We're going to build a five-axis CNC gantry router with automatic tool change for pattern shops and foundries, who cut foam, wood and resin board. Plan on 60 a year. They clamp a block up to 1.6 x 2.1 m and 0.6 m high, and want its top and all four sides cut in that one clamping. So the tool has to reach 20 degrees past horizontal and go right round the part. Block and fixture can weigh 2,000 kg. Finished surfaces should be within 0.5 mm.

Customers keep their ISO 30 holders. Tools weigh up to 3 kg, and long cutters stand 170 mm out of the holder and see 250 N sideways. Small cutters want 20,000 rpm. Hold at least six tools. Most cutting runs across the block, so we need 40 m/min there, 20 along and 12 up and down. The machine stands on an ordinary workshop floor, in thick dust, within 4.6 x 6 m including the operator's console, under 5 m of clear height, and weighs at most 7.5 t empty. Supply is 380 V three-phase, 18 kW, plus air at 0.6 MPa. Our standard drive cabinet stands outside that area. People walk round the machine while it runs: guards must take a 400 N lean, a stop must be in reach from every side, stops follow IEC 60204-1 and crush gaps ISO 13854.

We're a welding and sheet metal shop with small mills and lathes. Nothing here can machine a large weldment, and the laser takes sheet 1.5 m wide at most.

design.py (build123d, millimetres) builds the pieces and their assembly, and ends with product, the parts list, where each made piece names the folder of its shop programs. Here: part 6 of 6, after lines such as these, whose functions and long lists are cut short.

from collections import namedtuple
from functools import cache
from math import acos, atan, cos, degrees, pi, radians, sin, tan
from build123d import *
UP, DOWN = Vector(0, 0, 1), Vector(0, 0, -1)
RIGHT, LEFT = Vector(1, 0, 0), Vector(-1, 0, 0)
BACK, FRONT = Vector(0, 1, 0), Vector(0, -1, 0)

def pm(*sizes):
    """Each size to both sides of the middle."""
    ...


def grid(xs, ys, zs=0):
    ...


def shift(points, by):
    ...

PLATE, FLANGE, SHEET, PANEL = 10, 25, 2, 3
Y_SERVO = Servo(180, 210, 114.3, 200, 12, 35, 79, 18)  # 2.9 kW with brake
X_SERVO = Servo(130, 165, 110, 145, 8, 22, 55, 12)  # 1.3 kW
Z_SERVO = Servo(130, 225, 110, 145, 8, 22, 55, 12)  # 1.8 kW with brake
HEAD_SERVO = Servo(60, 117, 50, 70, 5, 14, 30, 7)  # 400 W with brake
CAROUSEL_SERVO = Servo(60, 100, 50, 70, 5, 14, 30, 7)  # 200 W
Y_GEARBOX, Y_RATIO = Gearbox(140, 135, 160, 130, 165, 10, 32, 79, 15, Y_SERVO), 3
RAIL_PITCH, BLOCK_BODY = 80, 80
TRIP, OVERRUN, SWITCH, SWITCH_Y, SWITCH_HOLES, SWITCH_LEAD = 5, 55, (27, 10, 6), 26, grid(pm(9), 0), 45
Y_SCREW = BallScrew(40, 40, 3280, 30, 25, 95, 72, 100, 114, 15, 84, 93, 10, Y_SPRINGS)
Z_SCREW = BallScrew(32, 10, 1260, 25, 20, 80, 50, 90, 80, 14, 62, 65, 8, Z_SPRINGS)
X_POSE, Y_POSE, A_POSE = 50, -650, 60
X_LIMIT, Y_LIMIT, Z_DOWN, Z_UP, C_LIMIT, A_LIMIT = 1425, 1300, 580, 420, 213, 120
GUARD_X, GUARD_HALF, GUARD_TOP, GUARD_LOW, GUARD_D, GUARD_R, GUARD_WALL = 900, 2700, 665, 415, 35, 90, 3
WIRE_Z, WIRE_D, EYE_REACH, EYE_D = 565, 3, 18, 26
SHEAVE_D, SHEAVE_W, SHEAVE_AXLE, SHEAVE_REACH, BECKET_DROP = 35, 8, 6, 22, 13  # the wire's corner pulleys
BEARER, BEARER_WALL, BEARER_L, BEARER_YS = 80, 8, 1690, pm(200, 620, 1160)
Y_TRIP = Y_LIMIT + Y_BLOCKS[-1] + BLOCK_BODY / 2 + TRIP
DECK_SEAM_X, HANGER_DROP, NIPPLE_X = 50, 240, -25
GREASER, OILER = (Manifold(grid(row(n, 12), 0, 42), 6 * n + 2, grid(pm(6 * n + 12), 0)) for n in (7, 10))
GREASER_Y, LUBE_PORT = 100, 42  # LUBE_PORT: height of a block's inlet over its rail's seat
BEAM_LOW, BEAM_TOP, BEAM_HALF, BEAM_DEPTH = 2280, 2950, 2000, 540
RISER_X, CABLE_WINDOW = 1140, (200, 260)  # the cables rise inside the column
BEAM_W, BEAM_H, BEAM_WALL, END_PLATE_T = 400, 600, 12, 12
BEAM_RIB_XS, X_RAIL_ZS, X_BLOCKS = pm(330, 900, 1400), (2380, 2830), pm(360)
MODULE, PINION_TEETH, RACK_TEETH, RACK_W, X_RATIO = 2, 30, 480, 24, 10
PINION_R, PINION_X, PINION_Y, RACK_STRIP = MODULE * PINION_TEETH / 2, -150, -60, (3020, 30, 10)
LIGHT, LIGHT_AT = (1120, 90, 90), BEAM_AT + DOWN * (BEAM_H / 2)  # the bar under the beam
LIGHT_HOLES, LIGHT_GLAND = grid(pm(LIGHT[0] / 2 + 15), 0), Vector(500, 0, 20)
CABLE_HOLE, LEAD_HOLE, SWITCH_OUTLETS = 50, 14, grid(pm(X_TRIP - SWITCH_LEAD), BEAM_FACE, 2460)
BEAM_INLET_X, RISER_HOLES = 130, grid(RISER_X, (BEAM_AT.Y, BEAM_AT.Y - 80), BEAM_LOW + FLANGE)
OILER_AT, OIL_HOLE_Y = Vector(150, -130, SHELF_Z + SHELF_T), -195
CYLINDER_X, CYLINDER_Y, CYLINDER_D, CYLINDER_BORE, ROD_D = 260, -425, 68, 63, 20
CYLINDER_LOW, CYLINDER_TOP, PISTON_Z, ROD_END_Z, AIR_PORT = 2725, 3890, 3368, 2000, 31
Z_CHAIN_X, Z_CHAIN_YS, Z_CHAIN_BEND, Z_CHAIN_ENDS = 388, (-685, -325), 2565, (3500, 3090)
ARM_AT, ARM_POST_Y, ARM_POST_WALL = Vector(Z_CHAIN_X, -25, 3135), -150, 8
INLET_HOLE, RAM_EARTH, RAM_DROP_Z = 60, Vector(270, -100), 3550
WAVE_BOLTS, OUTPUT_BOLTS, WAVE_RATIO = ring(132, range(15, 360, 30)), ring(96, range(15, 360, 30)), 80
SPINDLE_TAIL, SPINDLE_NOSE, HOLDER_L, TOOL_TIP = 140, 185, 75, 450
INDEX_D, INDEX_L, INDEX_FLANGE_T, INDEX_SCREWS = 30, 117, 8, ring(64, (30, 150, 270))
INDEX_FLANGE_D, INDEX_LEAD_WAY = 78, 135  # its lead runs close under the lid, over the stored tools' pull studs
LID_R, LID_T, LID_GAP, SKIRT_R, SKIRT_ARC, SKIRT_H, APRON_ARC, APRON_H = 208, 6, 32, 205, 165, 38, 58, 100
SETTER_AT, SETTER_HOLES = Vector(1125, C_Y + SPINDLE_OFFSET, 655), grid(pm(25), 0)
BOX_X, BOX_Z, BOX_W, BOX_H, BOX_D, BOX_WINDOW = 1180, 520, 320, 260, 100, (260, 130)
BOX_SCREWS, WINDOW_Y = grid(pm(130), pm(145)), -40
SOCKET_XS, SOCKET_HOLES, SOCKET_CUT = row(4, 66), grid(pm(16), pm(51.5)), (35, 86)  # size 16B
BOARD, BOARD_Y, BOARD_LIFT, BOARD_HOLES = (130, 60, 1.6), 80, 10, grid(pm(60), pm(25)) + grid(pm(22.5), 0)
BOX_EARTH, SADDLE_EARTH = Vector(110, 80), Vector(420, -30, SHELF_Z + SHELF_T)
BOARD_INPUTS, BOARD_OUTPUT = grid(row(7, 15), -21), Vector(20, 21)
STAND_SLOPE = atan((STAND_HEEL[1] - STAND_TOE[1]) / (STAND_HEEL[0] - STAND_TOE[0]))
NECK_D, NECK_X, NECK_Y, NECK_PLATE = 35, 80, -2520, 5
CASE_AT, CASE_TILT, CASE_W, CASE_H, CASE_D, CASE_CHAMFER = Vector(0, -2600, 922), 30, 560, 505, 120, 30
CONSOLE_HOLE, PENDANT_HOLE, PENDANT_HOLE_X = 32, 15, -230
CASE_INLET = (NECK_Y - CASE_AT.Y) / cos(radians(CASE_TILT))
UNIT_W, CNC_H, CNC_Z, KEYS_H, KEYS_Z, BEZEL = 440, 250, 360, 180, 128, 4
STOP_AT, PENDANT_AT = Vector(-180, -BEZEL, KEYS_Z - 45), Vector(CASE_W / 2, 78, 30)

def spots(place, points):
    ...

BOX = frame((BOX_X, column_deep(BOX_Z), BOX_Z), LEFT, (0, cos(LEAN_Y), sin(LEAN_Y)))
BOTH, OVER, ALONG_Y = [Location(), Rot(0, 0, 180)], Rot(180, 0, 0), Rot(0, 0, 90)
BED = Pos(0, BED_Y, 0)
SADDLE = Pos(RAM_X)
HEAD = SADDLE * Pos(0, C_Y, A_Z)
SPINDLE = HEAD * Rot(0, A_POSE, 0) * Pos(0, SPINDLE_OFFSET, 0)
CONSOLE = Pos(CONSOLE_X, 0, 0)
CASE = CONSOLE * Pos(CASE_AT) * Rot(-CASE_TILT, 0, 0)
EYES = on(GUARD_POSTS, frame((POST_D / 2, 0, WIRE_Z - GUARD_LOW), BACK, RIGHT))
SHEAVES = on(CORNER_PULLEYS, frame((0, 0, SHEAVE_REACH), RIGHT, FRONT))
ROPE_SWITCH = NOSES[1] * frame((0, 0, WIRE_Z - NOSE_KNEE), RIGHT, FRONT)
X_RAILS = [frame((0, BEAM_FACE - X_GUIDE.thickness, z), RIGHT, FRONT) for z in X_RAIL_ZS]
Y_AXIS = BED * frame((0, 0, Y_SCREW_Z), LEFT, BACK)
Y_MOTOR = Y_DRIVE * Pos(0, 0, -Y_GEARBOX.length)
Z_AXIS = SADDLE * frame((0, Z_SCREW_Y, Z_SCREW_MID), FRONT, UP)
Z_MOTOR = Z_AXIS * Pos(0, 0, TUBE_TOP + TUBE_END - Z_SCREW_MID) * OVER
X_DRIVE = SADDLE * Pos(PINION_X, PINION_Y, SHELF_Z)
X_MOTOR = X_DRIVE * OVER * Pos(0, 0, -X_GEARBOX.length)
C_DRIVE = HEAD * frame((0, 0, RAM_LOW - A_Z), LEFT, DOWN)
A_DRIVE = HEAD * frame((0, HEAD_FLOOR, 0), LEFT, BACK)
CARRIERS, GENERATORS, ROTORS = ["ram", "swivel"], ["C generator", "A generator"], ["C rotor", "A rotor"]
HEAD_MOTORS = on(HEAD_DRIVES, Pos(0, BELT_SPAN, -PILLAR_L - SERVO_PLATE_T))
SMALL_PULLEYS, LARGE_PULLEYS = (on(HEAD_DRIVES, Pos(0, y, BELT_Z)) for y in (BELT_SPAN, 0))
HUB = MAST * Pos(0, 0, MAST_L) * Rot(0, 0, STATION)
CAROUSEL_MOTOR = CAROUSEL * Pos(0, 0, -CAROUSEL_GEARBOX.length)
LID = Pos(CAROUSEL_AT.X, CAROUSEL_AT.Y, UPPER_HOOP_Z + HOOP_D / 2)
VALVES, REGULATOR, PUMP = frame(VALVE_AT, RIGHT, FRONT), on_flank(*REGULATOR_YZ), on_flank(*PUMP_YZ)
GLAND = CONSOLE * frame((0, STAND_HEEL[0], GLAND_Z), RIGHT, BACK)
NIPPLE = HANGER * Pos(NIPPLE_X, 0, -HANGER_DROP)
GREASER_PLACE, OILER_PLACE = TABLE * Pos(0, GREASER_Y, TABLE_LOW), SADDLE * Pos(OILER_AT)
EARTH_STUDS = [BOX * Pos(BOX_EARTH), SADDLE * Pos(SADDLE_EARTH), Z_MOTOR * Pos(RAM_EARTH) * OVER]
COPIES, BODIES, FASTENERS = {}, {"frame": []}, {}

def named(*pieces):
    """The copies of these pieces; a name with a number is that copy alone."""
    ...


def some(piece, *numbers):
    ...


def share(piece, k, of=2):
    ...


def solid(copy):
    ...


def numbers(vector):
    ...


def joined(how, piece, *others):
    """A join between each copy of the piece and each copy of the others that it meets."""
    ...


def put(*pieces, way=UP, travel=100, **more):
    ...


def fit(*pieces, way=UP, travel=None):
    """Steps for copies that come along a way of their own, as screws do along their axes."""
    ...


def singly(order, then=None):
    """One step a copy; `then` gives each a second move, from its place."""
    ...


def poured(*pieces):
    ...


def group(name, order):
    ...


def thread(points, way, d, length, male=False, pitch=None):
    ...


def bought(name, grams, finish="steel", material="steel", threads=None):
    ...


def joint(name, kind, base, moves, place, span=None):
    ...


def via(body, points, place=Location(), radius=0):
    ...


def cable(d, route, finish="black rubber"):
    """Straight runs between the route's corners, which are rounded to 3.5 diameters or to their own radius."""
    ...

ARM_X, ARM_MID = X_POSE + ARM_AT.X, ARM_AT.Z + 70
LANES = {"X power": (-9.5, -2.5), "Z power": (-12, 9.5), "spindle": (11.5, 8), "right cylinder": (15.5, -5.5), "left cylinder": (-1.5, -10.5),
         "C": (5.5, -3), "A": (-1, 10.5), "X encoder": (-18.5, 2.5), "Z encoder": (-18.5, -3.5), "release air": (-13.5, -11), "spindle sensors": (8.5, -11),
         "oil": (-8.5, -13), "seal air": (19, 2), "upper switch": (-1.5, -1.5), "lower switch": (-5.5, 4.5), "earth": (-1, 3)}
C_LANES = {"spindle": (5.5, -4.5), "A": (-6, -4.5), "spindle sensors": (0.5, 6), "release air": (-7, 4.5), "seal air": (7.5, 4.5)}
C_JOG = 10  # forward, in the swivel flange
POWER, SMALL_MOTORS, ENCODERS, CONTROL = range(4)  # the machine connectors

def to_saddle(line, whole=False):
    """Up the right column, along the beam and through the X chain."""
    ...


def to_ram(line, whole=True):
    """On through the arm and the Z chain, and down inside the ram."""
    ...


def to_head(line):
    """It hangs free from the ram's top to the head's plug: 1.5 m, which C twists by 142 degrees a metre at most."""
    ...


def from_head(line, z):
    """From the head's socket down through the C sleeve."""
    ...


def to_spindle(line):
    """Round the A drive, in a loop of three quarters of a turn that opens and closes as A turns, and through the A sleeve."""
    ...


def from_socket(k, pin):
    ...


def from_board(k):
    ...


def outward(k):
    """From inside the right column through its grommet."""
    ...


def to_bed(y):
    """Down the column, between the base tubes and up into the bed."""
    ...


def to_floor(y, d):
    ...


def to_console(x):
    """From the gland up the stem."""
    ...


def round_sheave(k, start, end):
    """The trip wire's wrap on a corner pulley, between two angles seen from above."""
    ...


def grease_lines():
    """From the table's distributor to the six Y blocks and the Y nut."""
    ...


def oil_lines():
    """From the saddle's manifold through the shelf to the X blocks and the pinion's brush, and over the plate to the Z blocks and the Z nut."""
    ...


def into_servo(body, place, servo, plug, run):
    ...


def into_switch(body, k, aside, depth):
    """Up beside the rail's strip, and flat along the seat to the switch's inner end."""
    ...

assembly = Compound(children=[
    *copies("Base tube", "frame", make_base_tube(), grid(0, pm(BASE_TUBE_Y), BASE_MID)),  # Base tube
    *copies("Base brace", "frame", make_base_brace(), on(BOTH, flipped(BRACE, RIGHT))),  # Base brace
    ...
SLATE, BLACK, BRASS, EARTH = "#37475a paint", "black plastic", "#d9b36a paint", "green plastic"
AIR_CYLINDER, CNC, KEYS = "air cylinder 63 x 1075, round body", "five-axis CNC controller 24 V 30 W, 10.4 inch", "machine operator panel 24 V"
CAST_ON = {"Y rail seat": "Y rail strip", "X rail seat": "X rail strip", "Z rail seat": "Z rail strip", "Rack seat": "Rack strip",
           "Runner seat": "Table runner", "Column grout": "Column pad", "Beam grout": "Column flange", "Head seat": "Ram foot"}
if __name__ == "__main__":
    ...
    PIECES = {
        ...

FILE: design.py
        **{f"{place} grommet": bought(f"cable grommet {hole} x {wall}", grams, "black rubber", "rubber") for place, hole, wall, grams in (
            ("Column", CABLE_HOLE, PLATE, 12), ("Beam", CABLE_HOLE, BEAM_WALL, 12), ("Lead", LEAD_HOLE, BEAM_WALL, 2.5),
            ("Ram", INLET_HOLE, SHEET, 6), ("Console", CONSOLE_HOLE, NECK_PLATE, 4), ("Pendant", PENDANT_HOLE, NECK_PLATE, 1.7))},
        "Hoop plug": bought("push-in tube plug 28", 10, "#f2b01e rubber", "rubber"),
        "Earth stud": bought("earth stud M6 with nut and toothed washer", 12, "brass", "brass", thread([(0, 0, 0)], DOWN, 6, 8, True)),
        "Machine connector": bought("heavy-duty modular connector, size 16B, keyed, 500 V 40 A, with earth", 330, "grey paint", "aluminium"),
        "Board spacer": bought("nylon spacer 6 x 3.2 x 10", 0.3, "white plastic", "PA6"),
        "Stand wheel": bought("wheel 60 x 24 on an M8 stud", 110, BLACK, threads=thread([(0, 0, 0)], DOWN, 8, 14, True)),
        "Stand pad": bought("self-adhesive rubber pad 60 x 40 x 3", 9, "black rubber", "rubber"),
        "Conduit gland": bought("conduit gland M32", 30, BLACK, "PA6", thread([(0, 0, 0)], DOWN, 32, 13, True, 1.5)),
        "Gland nut": bought("gland lock nut M32", 6, BLACK, "PA6", thread([(0, 0, 0)], UP, 32, 6, pitch=1.5)),
        "CNC controller": bought(CNC, 2800, "#46566a paint", "aluminium"), "CNC screen": bought(CNC, 200, "#14191e plastic", "glass"),
        "CNC keypad": bought(CNC, 80, "#9aa3ad plastic", "ABS"),
        "Operator panel": bought(KEYS, 1500, "#2c3644 paint", "aluminium", thread([STOP_AT - UP * KEYS_Z], BACK, 22, 30, pitch=1)),
        "Emergency stop button": bought("emergency stop button 22 mm, 2 NC", 50, "#d8202a plastic", "PC", thread([(0, 0, 0)], DOWN, 22, 25, True, 1)),
        "Stop collar": bought("yellow backing ring 60 x 22", 3, "#e6c419 plastic", "PC"),
        "Handwheel pendant": bought("handwheel pendant 5 V", 450, BLACK, "ABS"),
        "Pendant magnet": bought("block magnet 100 x 50 x 4, NdFeB", 150, "chrome", "neodymium"),
    }

    # MAG fillet welds: each piece, and what it is welded to
    WELDS = [
        ("Base brace", "Base tube", "Base tie"), ("Base tube", "Base cap", "Column pad"), ("Bed seat", "Base tube", "Base tie"),
        ("Foot plate", "Base tube", "Base brace", "Leg cap"), ("Foot rib", "Foot plate", "Base tube", "Base brace", "Leg cap"),
        ("Bed side", "Bed cross member", "Bed leg", "Bed lug", "Bed end plate", "Y rail strip", "End stop"), ("Leg cap", "Bed leg"),
        ("Bed cross member", "Y support pad", "Y motor plate"), ("Y motor plate", "Y support pad"),
        ("Bed end plate", "Front nose", "Rear nose", "Nose top"), ("Nose top", "Front nose", "Rear nose"), ("Nose cheek", "Front nose", "Rear nose"),
        ("Table bearer", "Table runner", "Bearer cap", "Table drive plate", "Bellows plate", "Hose hanger", "Table end", "Table long rib"),
        ("Bellows plate", "Table runner"), ("Table side", "Table side", "Table cross rib", *some("Table bearer", 1, 2, 3, 4)),
        ("Table end", "Table end", "Table ledge"),
        *[(side, *share("Table end", k)) for k in (0, 1) for side in share("Table side", k)],
        ("Table long rib", "Table end", "Table cross rib"), ("Ledge cap", "Table ledge"),
        ("Guard loop", "Guard loop", "Guard post", "Guard arm"), ("Guard arm", "Guard tab"),
        *[(wall, "Column sole", "Column flange", "Column inner wall", "Right flank", "Left flank") for wall in ("Column face", "Column back")],
        *[(wall, "Lower diaphragm", "Middle diaphragm", "Upper diaphragm") for wall in ("Column face-1", "Column face-2", "Column inner wall", "Right flank", "Left flank")],
        *[(wall, "Column sole", "Column flange") for wall in ("Column inner wall", "Right flank", "Left flank")],
        *[(gusset, "Column flange", "Column inner wall", "Right flank", "Left flank") for gusset in ("Inner gusset", "Outer gusset", "Inner gusset face", "Outer gusset face")],
        ("Inner gusset", "Inner gusset face"), ("Outer gusset", "Outer gusset face"), ("Mount pad", "Column face"),
        ("Beam tube", "Beam rib", "Beam pad", "Beam end plate", "X rail strip", "Rack strip", "End stop"),
        ("Saddle shelf", "Saddle plate", "Shelf rib", "Arm post"), ("Saddle plate", "Shelf rib", "Saddle striker"),
        ("Arm floor", "Arm post", "Arm wall", "Arm end", "Arm lug"), ("Arm wall", "Arm end"), ("Rod lug", "Rod lug plate"),
        ("Ram back", "Ram side", "Ram rib", "Ram foot", "Ram top", "Z rail strip", "Z support pad"),
        ("Ram side", "Ram front", "Ram rib", "Ram foot", "Ram top", "Ram batten"), ("Ram front", "Ram foot", "Ram top"),
        *[(cheek, "Duct plate", "Duct floor", "Duct end") for cheek in ("Duct front", "Duct back")],
        ("Setter shelf", "Carousel mount"), ("Carousel lid", "Carousel skirt", "Upper hoop"), ("Hoop tab", "Upper hoop", "Lower hoop"),
        ("Hoop sleeve", "Lower hoop"),
        ("Connector box end", "Connector box"), ("Stand top", "Stand side", "Stem front", "Stem back"), ("Stand floor", "Stand side", "Stand weight"),
        ("Stem side", "Stem front", "Stem back"), ("Stem cap", "Stem front", "Stem back", "Console neck"),
        ("Console floor", "Console neck", "Console case"), ("Console roof", "Console case")]

    JOINS = [join for weld in WELDS for join in joined("weld", *weld)] + [
        *joined("press", "Column dowel", "Column pad"), *joined("press", "Beam dowel", "Column flange"),
        *[join for cast in CAST_ON.items() for join in joined("glue", *cast)],
        *joined("press", "Housing dowel", "Swivel flange"), *joined("press", "Spindle dowel", "Spindle carrier"),
        *joined("press", "Cable sleeve", "Swivel flange", "Spindle carrier"), *joined("press", "Hub pin", "Carousel shaft", "Carousel hub"),
        *joined("glue", "Z buffer", "Z bearing support"), *joined("glue", "Rating plate", "Head cover"),
        *joined("glue", "Index magnet", "Carousel shaft"), *joined("glue", "Stand pad", "Stand floor"),
        *joined("clamp", "Y coupling", "Y ball screw", "Y servo rotor"), *joined("clamp", "Z coupling", "Z ball screw", "Z servo rotor"),
        *joined("clamp", "X gearbox input", "X servo rotor"), *joined("clamp", "Carousel gearbox input", "Carousel servo rotor"),
        *joined("press", "X pinion", "X gearbox output"),
        *joined("clamp", "Tool holder", "Spindle rotor", "Cutter"),  # no collars: the drawbar pulls the taper in, and a collet grips the shank
        *joined("press", "Bearing outer ring", "Carousel mast"), *joined("press", "Bearing inner ring", "Carousel shaft"),
        *joined("press", "Hoop plug", "Lower hoop"), *joined("snap", "Column grommet", "Right flank"),
        *joined("snap", "Beam grommet", "Beam tube"), *joined("snap", "Lead grommet", "Beam tube", "Ram back"), *joined("snap", "Ram grommet", "Ram cover"),
        *joined("snap", "Console grommet", "Stem cap", "Console floor"), *joined("snap", "Pendant grommet", "Console floor"),
        *joined("press", "Rope switch nut", "Rear nose"), *joined("press", "Hatch nut", "Ram cover"), *joined("press", "Connector nut", "Connector box"),
        *joined("press", "Panel nut", "Console case"), *joined("press", "Console back nut", "Console case"),
        *joined("glue", "Pendant magnet", "Handwheel pendant"), *joined("magnet", "Pendant magnet", "Console case")]

    def feet(first, last):
        lot = range(first, last + 1)
        return (put(*some("Foot plate", *lot), way=DOWN) + fit(*some("Foot rib", *range(2 * first - 1, 2 * last + 1)), way=RIGHT)
                + put(*some("Levelling foot", *lot), way=DOWN) + put(*some("Foot lock nut", *lot)))

    def column(k):
        flank, back = (("Right flank", "Column back"), ("Left flank", "Column face-3"))[k]
        out, front = (RIGHT, LEFT)[k], (FRONT, BACK)[k]
        return (put(*share("Column sole", k)) + put(f"Column face-{k + 1}") + put(*share("Column inner wall", k), way=-out)
                + put(*[c for level in ("Lower", "Middle", "Upper") for c in share(f"{level} diaphragm", k)], way=-front, travel=800)
                + put(flank, way=out) + put(back, way=-front) + put(*share("Column flange", k))
                + put(*share("Inner gusset", k), way=-out, travel=350) + put(*share("Outer gusset", k), way=out, travel=400)
                + fit(*share("Inner gusset face", k), *share("Outer gusset face", k), travel=300)
                + fit(*share("Column jack screw", k), *share("Beam jack screw", k)))

    def guide(axis, k, way, along):
        """The seats are trowelled on as putty; the blocks are slid along for the screws that they cover."""
        screws, blocks = named(f"{axis} rail screw"), named(f"{axis} block")
        covered = [s for s in screws if any((solid(s).location.position - solid(b).location.position).length < RAIL_PITCH for b in blocks)]
        return (put(f"{axis} rail seat", way=way, travel=200)
                + [step for side in (0, 1) for step in put(*share(f"{axis} rail", side), *share(f"{axis} block", side), way=way, travel=200)]
                + fit(*[s for s in screws if s not in covered])
                + [step | {"aside": dict.fromkeys(blocks, numbers(along * 2 * RAIL_PITCH))} for step in fit(*covered)]
                + put(*share("Limit switch", k, 3), way=way, travel=200) + fit(*share("Limit switch screw", k, 3)))

    def ball_screw(axis, length, *buffers):
        return group(f"{axis} screw set", put(f"{axis} ball screw", f"{axis} ball nut") + fit(f"{axis} nut bracket", way=DOWN, travel=length)
                     + fit(f"{axis} nut screw") + fit(*buffers, way=DOWN, travel=150)
                     + [step for k, side in ((1, 1), (2, -1)) for step in put(f"{axis} bearing support-{k}", way=(BACK if axis == "Y" else DOWN) * side, travel=150)]
                     + fit(f"{axis} disc springs") + fit(f"{axis} lock nut", travel=90) + fit(f"{axis} coupling"))

    def head_drive(k):
        def mine(*pieces):
            return [copy for piece in pieces for copy in share(piece, k)]
        axis, way = "CA"[k], (UP, FRONT)[k]
        return (group(f"{axis} reducer", put(*mine("Reducer housing", "Reducer output", "Wave generator")) + put(*mine("Large pulley"), way=way)
                      + fit(f"Pulley set screw-{k + 1}", travel=20))
                + put(f"@{axis} reducer", way=way, travel=150) + fit(*mine("Reducer screw"))
                + group(f"{axis} motor", put(*mine("Servo plate")) + put(*mine("Head servo", "Head servo rotor"), way=way) + fit(*mine("Head servo screw"))
                        + put(*mine("Small pulley"), way=-way) + fit(f"Pulley set screw-{k + 3}", travel=20))
                + put(*mine("Servo pillar"), way=way, travel=150) + put(f"@{axis} motor", way=way, travel=150) + fit(*mine("Pillar screw"))
                + [{"put": mine("Head belt"), "in_place": "wound"}])  # the endless belt is slipped over the pulleys with the motor slid in

    def guard(k):
        (first, second), posts, way = share("Guard loop", k), share("Guard post", k), (BACK, FRONT)[k]
        return (group(f"guard half {k + 1}", put(second) + put(posts[2], way=-way, travel=GUARD_HALF))
                + group(f"guard rail {k + 1}", put(first) + put(*posts[:2], way=way, travel=GUARD_HALF) + put(f"@guard half {k + 1}", way=way)
                        + put(*share("Guard arm", k), way=DOWN) + fit(*share("Guard tab", k), way=DOWN)
                        + fit(*share("Wire eye", k)) + [step for n, end in ((2 * k + 1, way), (2 * k + 2, -way))
                                                        for step in put(f"Corner pulley-{n}", f"Corner sheave-{n}", way=end)])
                + put(f"@guard rail {k + 1}", way=(RIGHT, LEFT)[k], travel=25))

    ORDER = (
        group("cross base", put("Base tube-1") + fit("Base cap", way=RIGHT, travel=100) + put("Base tube-2", travel=150) + put("Base brace", travel=150)
              + put("Base tie", travel=150) + put("Column pad", "Bed seat") + feet(1, 8))
        + group("bed", put("Bed side-1") + put("Bed cross member", way=LEFT) + put("Bed side-2", way=LEFT) + put("Bed leg", "Bed lug", way=DOWN)
                + fit("Leg cap", way=RIGHT) + put("Y rail strip", "Y support pad", *share("End stop", 0), travel=200) + put("Y motor plate", travel=300)
                + fit("Bed end plate", way=FRONT, travel=100) + fit("Front nose", "Rear nose", way=FRONT, travel=100) + put("Nose cheek", way=DOWN, travel=200)
                + fit("Rope switch nut") + put("Nose top") + feet(9, 10) + fit(*share("Buffer", 0)))
        + group("right column", column(0) + put("Mount pad", way=FRONT)) + group("left column", column(1))
        + group("beam", put("Beam tube") + [step for k, x in enumerate(BEAM_RIB_XS) for step in put(f"Beam rib-{k + 1}", way=RIGHT * (x / abs(x)), travel=BEAM_HALF - abs(x))]
                + put("Beam pad", way=DOWN) + put("X rail strip", *share("End stop", 1), way=FRONT) + put("Rack strip") + fit("Beam end plate", way=RIGHT, travel=100)
                + fit("Beam grommet", *share("Lead grommet", 0)) + fit(*share("Buffer", 1)))
        + group("table frame", put("Table runner-1") + put(*some("Table bearer", 1, 2, 3, 4)) + put("Table runner-2", "Table drive plate", "Hose hanger", way=DOWN)
                + put("Bellows plate", way=DOWN) + put("Table long rib", *share("Table side", 0)) + put(*share("Table end", 0))
                + put(*some("Table bearer", 5, 6), way=DOWN) + fit("Bearer cap", way=RIGHT) + put("Table ledge") + fit("Ledge cap", way=RIGHT)
                + put(*share("Table side", 1)) + put("Table cross rib", *share("Table end", 1))
                + put("Runner seat", way=DOWN))  # putty, which cures once the table stands on its blocks
        + group("saddle frame", put("Saddle plate") + put("Saddle shelf", "Saddle striker", way=BACK) + put("Shelf rib", "Arm post") + put("Arm floor")
                + put("Arm lug", way=FRONT) + put("Arm wall") + put("Arm end", travel=120))
        + group("ram tube", put("Ram back") + put("Ram side", way=FRONT) + put("Ram rib", way=FRONT, travel=300) + put("Ram front", way=FRONT)
                + put("Ram foot", way=DOWN) + put("Ram top") + put(*share("Ram batten", 0), way=LEFT) + put(*share("Ram batten", 1), way=RIGHT)
                + put("Z rail strip", "Z support pad", way=BACK, travel=150))
        + group("duct", put("Duct plate") + put("Duct front", way=RIGHT) + put("Duct floor", "Duct end", way=BACK, travel=120) + put("Duct back", way=BACK))
        + [step for k in (0, 1) for step in group(f"rod bracket {k + 1}", put(*share("Rod lug plate", k)) + fit(*share("Rod lug", k), way=RIGHT))]
        + group("carousel bracket", put("Carousel mount") + put("Setter shelf", way=FRONT))
        + group("lid", put("Upper hoop") + fit(*some("Hoop tab", 1, 2), way=DOWN) + put("Carousel lid") + put("Carousel skirt", way=DOWN)
                + put("Index sensor", way=DOWN) + fit("Index sensor screw"))
        + group("hoop", put("Lower hoop") + fit("Hoop sleeve") + fit("Hoop tab-3", way=DOWN) + fit("Hoop plug"))
        + group("box", put("Connector box") + fit("Connector nut") + put("Connector box end-1", way=RIGHT) + put("Connector box end-2", way=LEFT)
                + fit("Machine connector") + fit("Connector screw"))
        + group("weighted floor", put("Stand floor") + singly(put("Stand weight")))
        + group("console frame", put("Stand top") + put("Stand side", way=DOWN, travel=150) + put("@weighted floor", way=DOWN)
                + put("Stem front") + put("Stem side-1", way=LEFT) + put("Stem side-2", way=RIGHT)
                + put("Stem back", way=Vector(0, cos(STAND_SLOPE), sin(STAND_SLOPE))) + put("Stem cap") + put("Console neck")
                + fit("Console floor", travel=100) + fit("Console case", travel=100) + fit("Panel nut") + singly(fit("Console back nut", travel=20), lambda at: Plane(CASE).z_dir * CASE_H) + fit("Console roof", travel=100))
        # bed and table
        + put("@cross base") + put("Hose trough") + fit("Trough screw") + put("@bed", travel=300) + fit("Bed washer") + fit("Bed bolt") + guide("Y", 0, UP, BACK)
        + group("Y drive", put("Y gearbox", "Y gearbox output", "Y gearbox input") + put("Y servo", "Y servo rotor", way=BACK) + fit("Y servo screw")
                + fit("Input clamp screw-1", travel=110))
        + [{"put": ["@Y drive"], "path": [[0, 82, 0], [0, 0, -320]]}]
        + singly(fit("Y gearbox screw"), lambda at: RIGHT * (2 * at.X))
        + put("Y support shim") + ball_screw("Y", 1100) + [{"put": ["@Y screw set"], "path": [[0, -60, 0], [0, 0, 300]]}] + fit("Y support screw")
        + fit("Bed cover", way=RIGHT, travel=120) + fit("Bed cover screw") + guard(0) + guard(1) + fit("Guard screw")
        + fit("Rope stop switch") + fit("Rope switch screw")
        + put("Y nut shim") + put("@table frame", travel=400) + fit("Y block screw", "Y bracket screw")
        + fit("Grease nipple", way=DOWN) + fit("Nipple nut") + put("Grease distributor") + fit(*share("Manifold screw", 0))
        + put("Front bellows", "Rear bellows")
        + singly(fit("Y bellows screw", travel=110), lambda at: DOWN * 500)
        + put("Table deck-1") + put("Table deck-2") + fit("Deck screw")
        # bridge: plumbed, levelled and squared to the Y rails on its jack screws, grouted and bolted; the dowel holes are reamed last
        + put("@right column") + put("@left column") + poured("Column grout") + fit("Column bolt")
        + put("@beam") + poured("Beam grout") + singly(fit("Beam bolt")) + fit("Column dowel", "Beam dowel")
        + guide("X", 1, FRONT, RIGHT) + put("Rack seat") + put("X rack", "X pinion") + fit("Rack screw")
        + put("Work light", way=DOWN) + fit("Light screw")
        # ram and saddle are built aside, and hung on the X blocks as one
        + ball_screw("Z", 700, "Z buffer") + group("cover", put("Ram cover") + fit("Hatch nut"))
        + group("ram and saddle", put("@ram tube") + guide("Z", 2, BACK, UP) + fit(*share("Lead grommet", 1), "Z support shim")
                + put("@Z screw set", way=BACK, travel=200) + fit("Z support screw")
                + put("Z servo", "Z servo rotor") + fit("Z servo screw")
                + put("@cover", way=FRONT, travel=400) + put("Ram side cover", way=LEFT) + fit("Ram cover screw", "Ram grommet")
                + put("@rod bracket 1", way=RIGHT) + put("@rod bracket 2", way=LEFT) + fit("Rod lug screw")
                + put("Saddle riser", "Z nut shim", way=BACK) + put("@saddle frame", way=BACK, travel=150) + fit("Z block screw", "Z bracket screw", "Riser screw")
                + put("Cylinder bracket", "Cylinder steady", way=FRONT, travel=450) + fit("Cylinder bracket screw") + put("Floating joint") + fit("Rod nut")
                + [step for k in (1, 2) for step in put(f"Balance cylinder-{k}", f"Cylinder cap-{k}", f"Piston rod-{k}", travel=2000)]
                + fit("Cylinder screw") + put("@duct", way=RIGHT) + fit("Duct screw"))
        + put("@ram and saddle", way=FRONT, travel=700) + fit("X block screw")
        + group("X drive", put("X gearbox", "X gearbox output", "X gearbox input") + put("X servo", "X servo rotor") + fit("X servo screw")
                + fit("Input clamp screw-2", travel=90))
        + group("motor plate", put("X motor plate") + put("Oil brush holder", "Oil brush felt", way=DOWN) + fit("Brush screw"))
        + put("@motor plate", way=RIGHT, travel=750) + fit("Mesh washer") + fit("Mesh screw") + put("@X drive")
        + singly(fit("X gearbox screw", travel=52), lambda at: RIGHT * (at.X - X_DRIVE.position.X))
        # the rack's covers reach over the pinion, so they slide in from behind once the mesh is set
        + [{"put": named("Rack cover"), "path": [[0, 0, 4], [0, 450, 0]]}] + fit("Rack cover screw") + put("Chain tray") + fit("Tray screw")
        + put("Oil manifold") + fit(*share("Manifold screw", 1))
        # head
        + group("sleeved flange", put("Swivel flange") + put("Cable sleeve-1") + put("Housing dowel", way=DOWN))
        + group("sleeved carrier", put("Spindle carrier") + put("Cable sleeve-2", way=FRONT) + put("Spindle dowel", way=BACK))
        + group("swivel drive", put("Head plate") + fit("Tram screw") + head_drive(0) + put("@sleeved flange", way=DOWN, travel=120)
                + fit("Swivel flange screw", travel=70) + put("Head socket", "Head plug"))
        + put("Head seat", way=DOWN) + put("@swivel drive", way=DOWN, travel=260) + fit("Head plate screw", travel=120)
        + put("Belt guard", way=DOWN) + fit("Belt guard screw") + put("Head housing", way=DOWN)
        + fit("Housing screw") + head_drive(1) + put("@sleeved carrier", way=BACK, travel=120) + fit("Carrier screw")
        + put("Spindle motor", "Spindle rotor", way=BACK) + fit("Spindle screw") + fit("Tool holder", way=DOWN) + fit("Cutter", way=DOWN)
        + put("Head cover", way=FRONT, travel=150) + fit("Head cover screw") + put("Rating plate", "Ram hatch", way=FRONT) + fit("Hatch screw")
        # chains and covers
        + put("Left bellows", "Right bellows", way=FRONT, travel=200) + fit("X bellows screw")
        + put("X cable chain", "X chain anchor", way=LEFT, travel=120) + put("Z cable chain", "Z chain anchor", way=DOWN, travel=120)
        + fit("Tray anchor screw", "Anchor screw")
        + fit("Beam end cover", way=RIGHT, travel=50) + fit("End cover screw", "Bellows end screw")
        # carousel and fittings
        + group("carousel drive", put("Carousel gearbox", "Carousel gearbox output", "Carousel gearbox input") + put("Carousel shaft")
                + fit("Shaft set screw") + put("Carousel servo", "Carousel servo rotor", way=DOWN) + fit("Carousel servo screw")
                + fit("Input clamp screw-3", travel=70))
        + group("carousel", put("Carousel block") + put("Carousel mast") + fit("Mast screw", travel=90) + put("@carousel drive", way=DOWN, travel=360)
                + singly(fit("Carousel gearbox screw")) + put("Bearing outer ring", "Bearing inner ring") + put("Carousel hub") + fit("Hub pin", travel=60)
                + put("Carousel disc") + fit("Disc screw") + put("Tool fork", "Index magnet") + fit("Fork screw"))
        + put("@carousel bracket", way=FRONT) + fit("Mount bolt") + put("@carousel", way=FRONT, travel=200) + fit("Carousel block screw")
        + fit("Tool setter", "Valve block", "Air regulator", "Oil pump", "Column grommet", travel=80) + fit("Setter screw") + fit("Fitting screw", travel=120)
        + put("@hoop", way=RIGHT, travel=250) + put("@lid", travel=10) + fit("Hoop tab screw", "Hoop screw")
        + fit("Earth stud") + fit("Board spacer") + fit("Sensor board") + fit("Board screw") + put("@box", way=BACK, travel=120) + fit("Box screw")
        # console
        + group("pendant", put("Handwheel pendant") + put("Pendant magnet", way=LEFT))
        + group("console", put("@console frame") + put("Stand pad", way=DOWN) + fit("Stand wheel", "Conduit gland") + fit("Wheel nut", "Gland nut", travel=20)
                + fit("Console grommet", "Pendant grommet", travel=20)
                + fit("Console handle", way=RIGHT, travel=80) + fit("Handle screw", travel=80) + put("@pendant", way=RIGHT)
                + fit("CNC controller", "CNC screen", "CNC keypad", way=FRONT, travel=100)
                + fit("Operator panel", way=FRONT, travel=100) + fit("Stop collar") + fit("Emergency stop button") + fit("Panel screw")
                + fit("Console back", way=BACK, travel=30) + fit("Console back screw"))
        + put("@console"))

    EYE_POINTS = [(eye * Pos(0, 0, EYE_REACH)).position for eye in EYES]
    WIRE_STARTS = spots(ROPE_SWITCH, grid(pm(60), 0, 35))
    WIRE_ENDS = [SHEAVES[k].position + DOWN * BECKET_DROP + way * (SHEAVE_AXLE / 2) for k, way in ((1, LEFT), (2, FRONT))]
    WIRE_SLANT = (SHEAVES[1].position - WIRE_STARTS[0]).get_angle(RIGHT)
    # Supply rails. The cabinet (380 V, three phases, isolator and 50 A fuses, a breaker for each rail, a transformer for 230 V)
    # is a unit of its own, and feeds them through the four machine connectors, each of which holds four modules:
    #   1 a 40 A module each for spindle, Y, X and Z;  2 four 6-pole 16 A modules;  3 four modules of two screened links;
    #   4 a 25-pole signal module, a 6-pole module, the console's bus, air
    #   380 V 20 A   15 kW inverter         connector 1   spindle: 15 mm screened cable 4G4 for chain and torsion; its fan pair: connector 2;
    #                from the head's connector on, the spindle's own 11 mm lead, 4 mm2 in thin FEP for 180 C
    #   400 V 16 A peak, 14 A peak, 20 A peak   servo drives   connector 1   Y, X, Z motors: 12 mm cables
    #   230 V 10 A peak   servo drives      connector 2   C, A motors: 10 mm hybrid, with encoder and brake pairs; carousel motor: 7 mm
    #   24 V 3 A     brake outputs          connector 2   Y, Z, C, A brakes: a pair in each motor's cable
    #   5 V 0.3 A    each drive's encoder port   connector 3   Y, X, Z, C, A, carousel encoders; spindle encoder, clamp sensors, thermal switch: 7 mm
    #   24 V 1 A     control supply         connector 4   sensor board, which feeds six limit switches and the tool setter; index sensor: 4 mm
    #   24 V 4 A     relay outputs          connector 4   valve block, oil pump, work light: 5 mm
    #   24 V 3 A     control supply         connector 4   console conduit: CNC, operator panel, pendant
    #   The lines of spindle and A motor part at the head's connector.
    #   Protective earth: connector 1 to the stud on the right column, on to those of saddle and ram, and a core in each motor cable.
    #   Stop circuit, two channels, category 1 of IEC 60204-1: stop button (conduit) and rope switch (5 mm) in series to the safety relay.
    # Air: connector 4, regulator (0.6 MPa), 10 x 8 hoses to the cylinders, which carry 96% of ram and head; valve block: tool release, seal air, one spare.
    # Oil: pump, manifold, X and Z blocks, Z nut, the pinion's brush.   Grease: nipple, distributor, Y blocks, Y nut.
    CABLES = [
        *[cable(d, from_socket(socket, 0) + to_bed(y) + via("frame", [(200, y + 150, 392), (150 + out, 640, 392)])
                + via("frame", [*grid((150 + out, out - 150), 1450 + out, 392), (out - 150, 1860, 392)], BED) + into_servo("frame", Y_MOTOR, Y_SERVO, plug, 110))
          for plug, socket, d, y, out in ((0, POWER, 12, -120, 0), (1, ENCODERS, 6, -100, 16))],
        cable(12, from_socket(POWER, 2) + to_saddle("X power") + via("saddle", [(ARM_X, -47, 3040)]) + into_servo("saddle", X_MOTOR, X_SERVO, 0, 195)),
        cable(6, from_socket(ENCODERS, 1) + to_saddle("X encoder") + via("saddle", [(ARM_X - 20, -60, 3040)]) + into_servo("saddle", X_MOTOR, X_SERVO, 1, 195)),
        *[cable(d, from_socket(socket, 4) + to_ram(line, whole=False) + via("ram", [(Z_CHAIN_X + LANES[line][0], Z_CHAIN_YS[0], 3690), (200, -480, 3700 + 20 * plug)], SADDLE)
                + via("ram", [(185, -540, 3800), (-13 + 26 * plug, -560, 3790)], SADDLE) + into_servo("ram", Z_MOTOR, Z_SERVO, plug, 115))
          for plug, socket, d, line in ((0, POWER, 12, "Z power"), (1, ENCODERS, 6, "Z encoder"))],
        cable(10, from_socket(SMALL_MOTORS, 0) + to_ram("C") + via("ram", grid(-65, -500, (3400, 2380)), SADDLE)
              + via("ram", [(-110, 114, 480), (-110, 114, 340)], HEAD) + into_servo("ram", HEAD_MOTORS[0], HEAD_SERVO, 1, 49)),
        cable(10, from_socket(SMALL_MOTORS, 3) + to_head("A")),
        cable(10, from_head("A", 140) + via("swivel", [(-70, C_LANES["A"][1] - C_JOG, 140), (-70, -70, 135)], HEAD)
              + into_servo("swivel", HEAD_MOTORS[1], HEAD_SERVO, 1, 17)),
        cable(15, from_socket(POWER, 6) + to_head("spindle"), "orange rubber"),
        cable(7, from_socket(ENCODERS, 3) + to_head("spindle sensors")),
        cable(6, via("frame", [(0, -58, 12), (0, -130, 12)], VALVES) + via("frame", [(1540, -400, 440), (1545, -250, 500)]) + outward(0)[::-1]
              + to_head("release air"), "blue plastic"),
        cable(4, via("frame", [(15, -58, 12), (15, -122, 12)], VALVES) + via("frame", [(1532, -400, 448), (1537, -250, 506)]) + outward(6)[::-1]
              + to_head("seal air"), "blue plastic"),
        cable(11, to_spindle("spindle"), "orange rubber"), cable(7, to_spindle("spindle sensors")),
        cable(6, to_spindle("release air"), "blue plastic"), cable(4, to_spindle("seal air"), "blue plastic"),
        *[cable(10, via("frame", [(-28, 22 + 10 * side, 40), (-150 - 10 * side, 22 + 10 * side, 40)], REGULATOR) + via("frame", [(1510, -20 - 8 * side, 560)]) + outward(k)[::-1]
                + to_saddle(line) + via("saddle", [(ARM_AT.X, 20, 3075), (side * 322, 20, 3075), (side * 322, -355, 3075), (side * 322, -355, CYLINDER_LOW + AIR_PORT),
                                                  (side * CYLINDER_X, -355, CYLINDER_LOW + AIR_PORT), (side * CYLINDER_X, CYLINDER_Y + CYLINDER_D / 2, CYLINDER_LOW + AIR_PORT)], SADDLE))
          for k, side, line in ((1, 1, "right cylinder"), (2, -1, "left cylinder"))],
        cable(4, via("frame", [(-60, 52, 30), (-200, 52, 30)], PUMP) + outward(7)[::-1] + to_saddle("oil")
              + via("saddle", [(ARM_AT.X - 30, 0, 3030), *shift(grid(0, (110, 10), 14), OILER_AT)], SADDLE), "white plastic"),
        cable(6, via("table", grid(0, 0, (16, 210)) + grid(0, GREASER_Y - BEARER_YS[3], (210, HANGER_DROP + 14)), NIPPLE)
              + via("table", [(GREASER.half, 0, 14)], GREASER_PLACE)),
        *[cable(4, line, "white plastic") for line in oil_lines() + grease_lines()],
        *[cable(4, from_board(k) + to_bed(-80 + 15 * k) + via("frame", [(200, side * (Y_TRIP - SWITCH_LEAD), 392)], BED) + into_switch("frame", k, 80, -128))
          for k, side in ((0, -1), (1, 1))],
        *[cable(4, from_board(k) + via("frame", [*grid(RISER_X + 8 * side, RISER_HOLES[1].Y, (720, SWITCH_OUTLETS[0].Z))]) + into_switch("frame", k, 80, -150))
          for k, side in ((2, -1), (3, 1))],
        cable(4, from_board(4) + to_ram("lower switch") + via("ram", grid(-40, -470, (3400, 2380)), SADDLE) + into_switch("ram", 4, 44, -46)),
        cable(4, from_board(5) + to_ram("upper switch") + into_switch("ram", 5, 44, -100)),
        cable(5, from_socket(CONTROL, 2) + via("frame", [*grid(RISER_X, RISER_HOLES[1].Y + 10, (720, 2480)), (LIGHT_GLAND.X, LIGHT_AT.Y, 2480), LIGHT_AT + LIGHT_GLAND])),
        cable(4, from_socket(CONTROL, 3) + outward(8) + via("frame", [(1478, -225, 640), (1440, -225, 1050)])
              + via("frame", [(275, 0, -44), *grid((LID_R, INDEX_FLANGE_D / 2), 0, -INDEX_FLANGE_T / 2)], LID * Rot(0, 0, INDEX_LEAD_WAY))),
        cable(4, from_board(6) + outward(3) + via("frame", [(1560, -330, 455), (1570, -430, 460), (1560, -425, 540), (1440, -425, 500), (1320, -425, 675)], radius=50)
              + via("frame", [SETTER_AT + Vector(90, 0, 20), SETTER_AT + Vector(17, 0, 20)]), "white rubber"),
        *[cable(7, from_socket(socket, 7) + to_floor(2 * y - 150, 7) + via("frame", [(1600, 2 * y - 200, 5), (1660 + 2 * y, y - 465, 5)], radius=60)
                + via("frame", grid(95, y, (-200, -35)), CAROUSEL_MOTOR) + into_servo("frame", CAROUSEL_MOTOR, CAROUSEL_SERVO, plug, 35), finish)
          for plug, socket, y, finish in ((0, SMALL_MOTORS, -6, "black rubber"), (1, ENCODERS, 6, "#1f5c40 rubber"))],
        cable(5, from_socket(POWER, 7)[:1] + via("frame", [(SOCKET_XS[POWER] + 7, -26, 9), (BOX_EARTH.X, -26, 9)], BOX) + via("frame", [(0, -5, 9)], EARTH_STUDS[0]), EARTH),
        cable(4, via("frame", [(0, 0, 20), (0, 0, 50), (0, -70, 50), (0, -70, -260)], EARTH_STUDS[0]) + to_saddle("earth")
              + via("saddle", grid(0, 0, (60, 20)), EARTH_STUDS[1]), EARTH),
        cable(4, via("saddle", grid(0, (5, 60), 9), EARTH_STUDS[1]) + to_ram("earth", whole=False)[8:]
              + via("ram", [(Z_CHAIN_X, Z_CHAIN_YS[0], 3680), (185, -620, 3780)], SADDLE) + via("ram", grid(0, 0, (60, 20)), EARTH_STUDS[2]), EARTH),
        cable(5, from_socket(CONTROL, 4) + outward(4) + via("frame", [(1535, -270, 490), (1525, -400, 455)]) + via("frame", [(75, -115, 12), (75, 40, 12), (28, 40, 12)], VALVES)),
        cable(5, from_socket(CONTROL, 5) + outward(5) + via("frame", [(-200, 52, 60), (-60, 52, 60)], PUMP)),
        cable(10, from_socket(CONTROL, 9) + to_floor(100, 10) + via("frame", [(1560, 100, 6), (1530, 190, 700)], radius=80)
              + via("frame", [(85, -40, 40), (85, 30, 40), (28, 30, 40)], REGULATOR), "grey plastic"),
        cable(6, via("frame", [(-28, 45, 25), (-120, 45, 25)], REGULATOR) + via("frame", [(1500, 10, 430), (1520, -400, 425)])
              + via("frame", [(-15, -145, 12), (-15, -58, 12)], VALVES), "blue plastic"),
        cable(8, via("frame", [BOARD_OUTPUT + Vector(0, BOARD_Y, BOARD_LIFT + BOARD[2]), BOARD_OUTPUT + Vector(0, BOARD_Y, 48),
                               *grid(SOCKET_XS[CONTROL] - 7, -4, (48, BOX_D - 20))], BOX)),
        cable(5, from_socket(CONTROL, 6) + to_bed(-140) + via("frame", [(230, 1900, 392), (230, 1900, 220), (0, 2360, 220)], BED) + via("frame", [(0, -22, 18)], ROPE_SWITCH)),
        # a trip wire from each head of the switch, one round the sides and the front, one across the rear end;
        # each runs free through the posts' eyes and round the corner pulleys, and is made fast to its last pulley's becket
        cable(WIRE_D, via("frame", WIRE_STARTS[:1]) + round_sheave(1, 90 + WIRE_SLANT, 0) + via("frame", EYE_POINTS[:3][::-1], radius=50)
              + round_sheave(0, 0, -90) + round_sheave(3, -90, -180)
              + via("frame", [*EYE_POINTS[3:][::-1], WIRE_ENDS[1]], radius=50), "#8c2f35 plastic"),
        cable(WIRE_D, via("frame", WIRE_STARTS[1:]) + round_sheave(2, 270 - WIRE_SLANT, 90) + via("frame", WIRE_ENDS[:1]), "#8c2f35 plastic"),
        # the console: floor conduit, its cable and the stop button's lead up the stem, the panel's lead and the pendant's cord
        cable(32, via("frame", [(0, 0, 30), (0, 0, 120)], GLAND)
              + via("frame", [(-1680, -1980, 17), (-1440, -1770, 17), (-1390, -1490, 17), (-930, -1830, 17), (-250, -1700, 17), (100, 130, 17), (1100, 130, 17)], radius=140)
              + via("frame", grid(SOCKET_XS[CONTROL], WINDOW_Y - 15, (-225, BOX_D - 20)), BOX), "#4b565c plastic"),
        cable(12, to_console(3) + via("frame", [(3, CASE_INLET, 150), (3, 55, 215), (3, 55, CNC_Z - CNC_H / 2 + 17)], CASE)),
        cable(5, to_console(-6) + via("frame", [(-6, CASE_INLET, STOP_AT.Z), (STOP_AT.X, CASE_INLET, STOP_AT.Z), STOP_AT + BACK * 60], CASE)),
        cable(6, via("frame", grid(-100, 25, (KEYS_Z + KEYS_H / 2 - 17, CNC_Z - CNC_H / 2 + 17)), CASE)),
        cable(8, via("frame", [PENDANT_AT + Vector(21, 0, -80), PENDANT_AT + Vector(21, 0, -110)], CASE) + via("frame", [(225, -2480, 600), (150, -2370, 590), (-190, -2400, 720)], CONSOLE)
              + via("frame", [*grid(PENDANT_HOLE_X, CASE_INLET, (-30, 60)), (-170, CASE_INLET, KEYS_Z + 20), (-170, 45, KEYS_Z + 20)], CASE)),
    ]

    product = {
        "name": "Five-axis foam CNC gantry router with moving table and tool changer",
        "yearly": 60,
        "pieces": PIECES,
        "bodies": BODIES,
        "joins": JOINS,
        "joints": [
            joint("Y", "slide", "frame", "table", Y_AXIS, [-Y_LIMIT - Y_POSE, Y_LIMIT - Y_POSE]),
            joint("X", "slide", "frame", "saddle", X_RAILS[0] * Rot(0, 90, 0), [-X_LIMIT - X_POSE, X_LIMIT - X_POSE]),
            joint("Z", "slide", "saddle", "ram", Z_AXIS, [-Z_DOWN, Z_UP]),
            joint("C", "hinge", "ram", "swivel", C_DRIVE * OVER, pm(C_LIMIT)),
            joint("A", "hinge", "swivel", "tilt", A_DRIVE, [-A_LIMIT - A_POSE, A_LIMIT - A_POSE]),
            joint("spindle", "hinge", "tilt", "spindle", SPINDLE),
            joint("carousel", "hinge", "frame", "carousel", HUB),
            joint("Y screw", "hinge", "frame", "Y screw", Y_AXIS),
            joint("Y rotor", "hinge", "frame", "Y rotor", Y_MOTOR * OVER),
            joint("X pinion", "hinge", "saddle", "X pinion", X_DRIVE),
            joint("X rotor", "hinge", "saddle", "X rotor", X_MOTOR * OVER),
            joint("Z screw", "hinge", "ram", "Z screw", Z_AXIS),
            *[joint(body, "hinge", base, body, place * turn) for bodies, places in ((GENERATORS, LARGE_PULLEYS), (ROTORS, SMALL_PULLEYS))
              for body, base, place, turn in zip(bodies, CARRIERS, places, (OVER, Location()))],
            joint("carousel rotor", "hinge", "frame", "carousel rotor", CAROUSEL_MOTOR)],
        "couples": [
            {"follows": "Y screw", "drive": "Y", "ratio": -360 / Y_SCREW.lead, "between": ["Y ball screw-1", "Y ball nut-1"], "unit": True},
            {"follows": "Y rotor", "drive": "Y screw", "ratio": Y_RATIO, "between": ["Y gearbox input-1", "Y gearbox output-1"], "unit": True},
            {"follows": "X pinion", "drive": "X", "ratio": degrees(1 / PINION_R), "between": ["X pinion-1", "X rack-1"], "unit": True},
            {"follows": "X rotor", "drive": "X pinion", "ratio": X_RATIO, "between": ["X gearbox input-1", "X gearbox output-1"], "unit": True},
            {"follows": "Z screw", "drive": "Z", "ratio": 360 / Z_SCREW.lead, "between": ["Z ball screw-1", "Z ball nut-1"], "unit": True},
            *[couple for k, axis in ((1, "C"), (2, "A")) for couple in (
                {"follows": f"{axis} generator", "drive": axis, "ratio": -WAVE_RATIO, "between": [f"Wave generator-{k}", f"Reducer output-{k}"], "unit": True},
                {"follows": f"{axis} rotor", "drive": f"{axis} generator", "between": [f"Small pulley-{k}", f"Large pulley-{k}"], "belt": f"Head belt-{k}"})],
            {"follows": "carousel rotor", "drive": "carousel", "ratio": 50, "between": ["Carousel gearbox input-1", "Carousel gearbox output-1"], "unit": True}],
        "drives": [
            {"joint": "Y", "by": ["Y servo-1", "Y servo rotor-1"], "rated": 7400, "peak": 10000, "speed": 417, "brake": True},  # the peak is the drive's torque limit
            {"joint": "X", "by": ["X servo-1", "X servo rotor-1"], "rated": 2500, "peak": 7000, "speed": 750},
            {"joint": "Z", "by": ["Z servo-1", "Z servo rotor-1"], "rated": 6500, "peak": 16000, "speed": 250, "brake": True},
            {"joint": "C", "by": ["Head servo-1", "Head servo rotor-1"], "rated": 150, "peak": 390, "speed": 110, "brake": True},
            {"joint": "A", "by": ["Head servo-2", "Head servo rotor-2"], "rated": 150, "peak": 390, "speed": 110, "brake": True},
            {"joint": "spindle", "by": ["Spindle motor-1", "Spindle rotor-1"], "rated": 7.2, "peak": 8.6, "speed": 144000},
            {"joint": "carousel", "by": ["Carousel servo-1", "Carousel servo rotor-1"], "rated": 25, "peak": 75, "speed": 90}],
        "tools": [{"on": "Cutter-1", "at": numbers((SPINDLE * Pos(0, 0, -TOOL_TIP)).position), "payload_kg": 3}],
        "carries": [{"on": named("Table deck"), "newtons": 19600}],
        # The bellows are cloth, and fold evenly along their length.
        "slings": [["Left bellows-1", "frame", "saddle"], ["Right bellows-1", "frame", "saddle"],
                   ["Front bellows-1", "frame", "table"], ["Rear bellows-1", "frame", "table"]],
        "cables": CABLES,
        "order": ORDER,
        "show": [
            {"move": {"Y": 700, "X": -500, "Z": -100, "A": -60, "spindle": 720, "carousel": 45}, "seconds": 1.5},
            {"move": {"X": -650, "Z": -330, "A": -105, "spindle": 1440}, "seconds": 1},
            {"move": {"X": -50, "Z": 50, "A": -60, "spindle": 2160}, "seconds": 1},
            {"move": {"X": 550, "Z": -330, "A": -15, "spindle": 2880}, "seconds": 1},
            {"move": {"X": -50, "Y": 1300, "C": -90, "spindle": 3600}, "seconds": 1},
            {"move": {"X": -650, "Y": 700, "C": -180, "spindle": 4320}, "seconds": 1},
            {"move": {"X": 0, "Y": 0, "Z": 200, "C": 0, "A": 30, "spindle": 5040, "carousel": 90}, "seconds": 1.5}],
        # Dowel holes are reamed through both pieces of a pair, clamped together. The table tubes' threads are spotted through the deck,
        # which holds the tubes while they are tacked, and those of the support pads through the supports, lined up on the motor's bore.
        "tolerances": {"together": [["Column pad", "Column sole"], ["Column flange", "Beam pad"], ["Swivel flange", "Head housing"],
                                    ["Carousel hub", "Carousel shaft"]]},
        "spec": {"grams": 6400000, "volts": 380, "watts": 18000},
    }
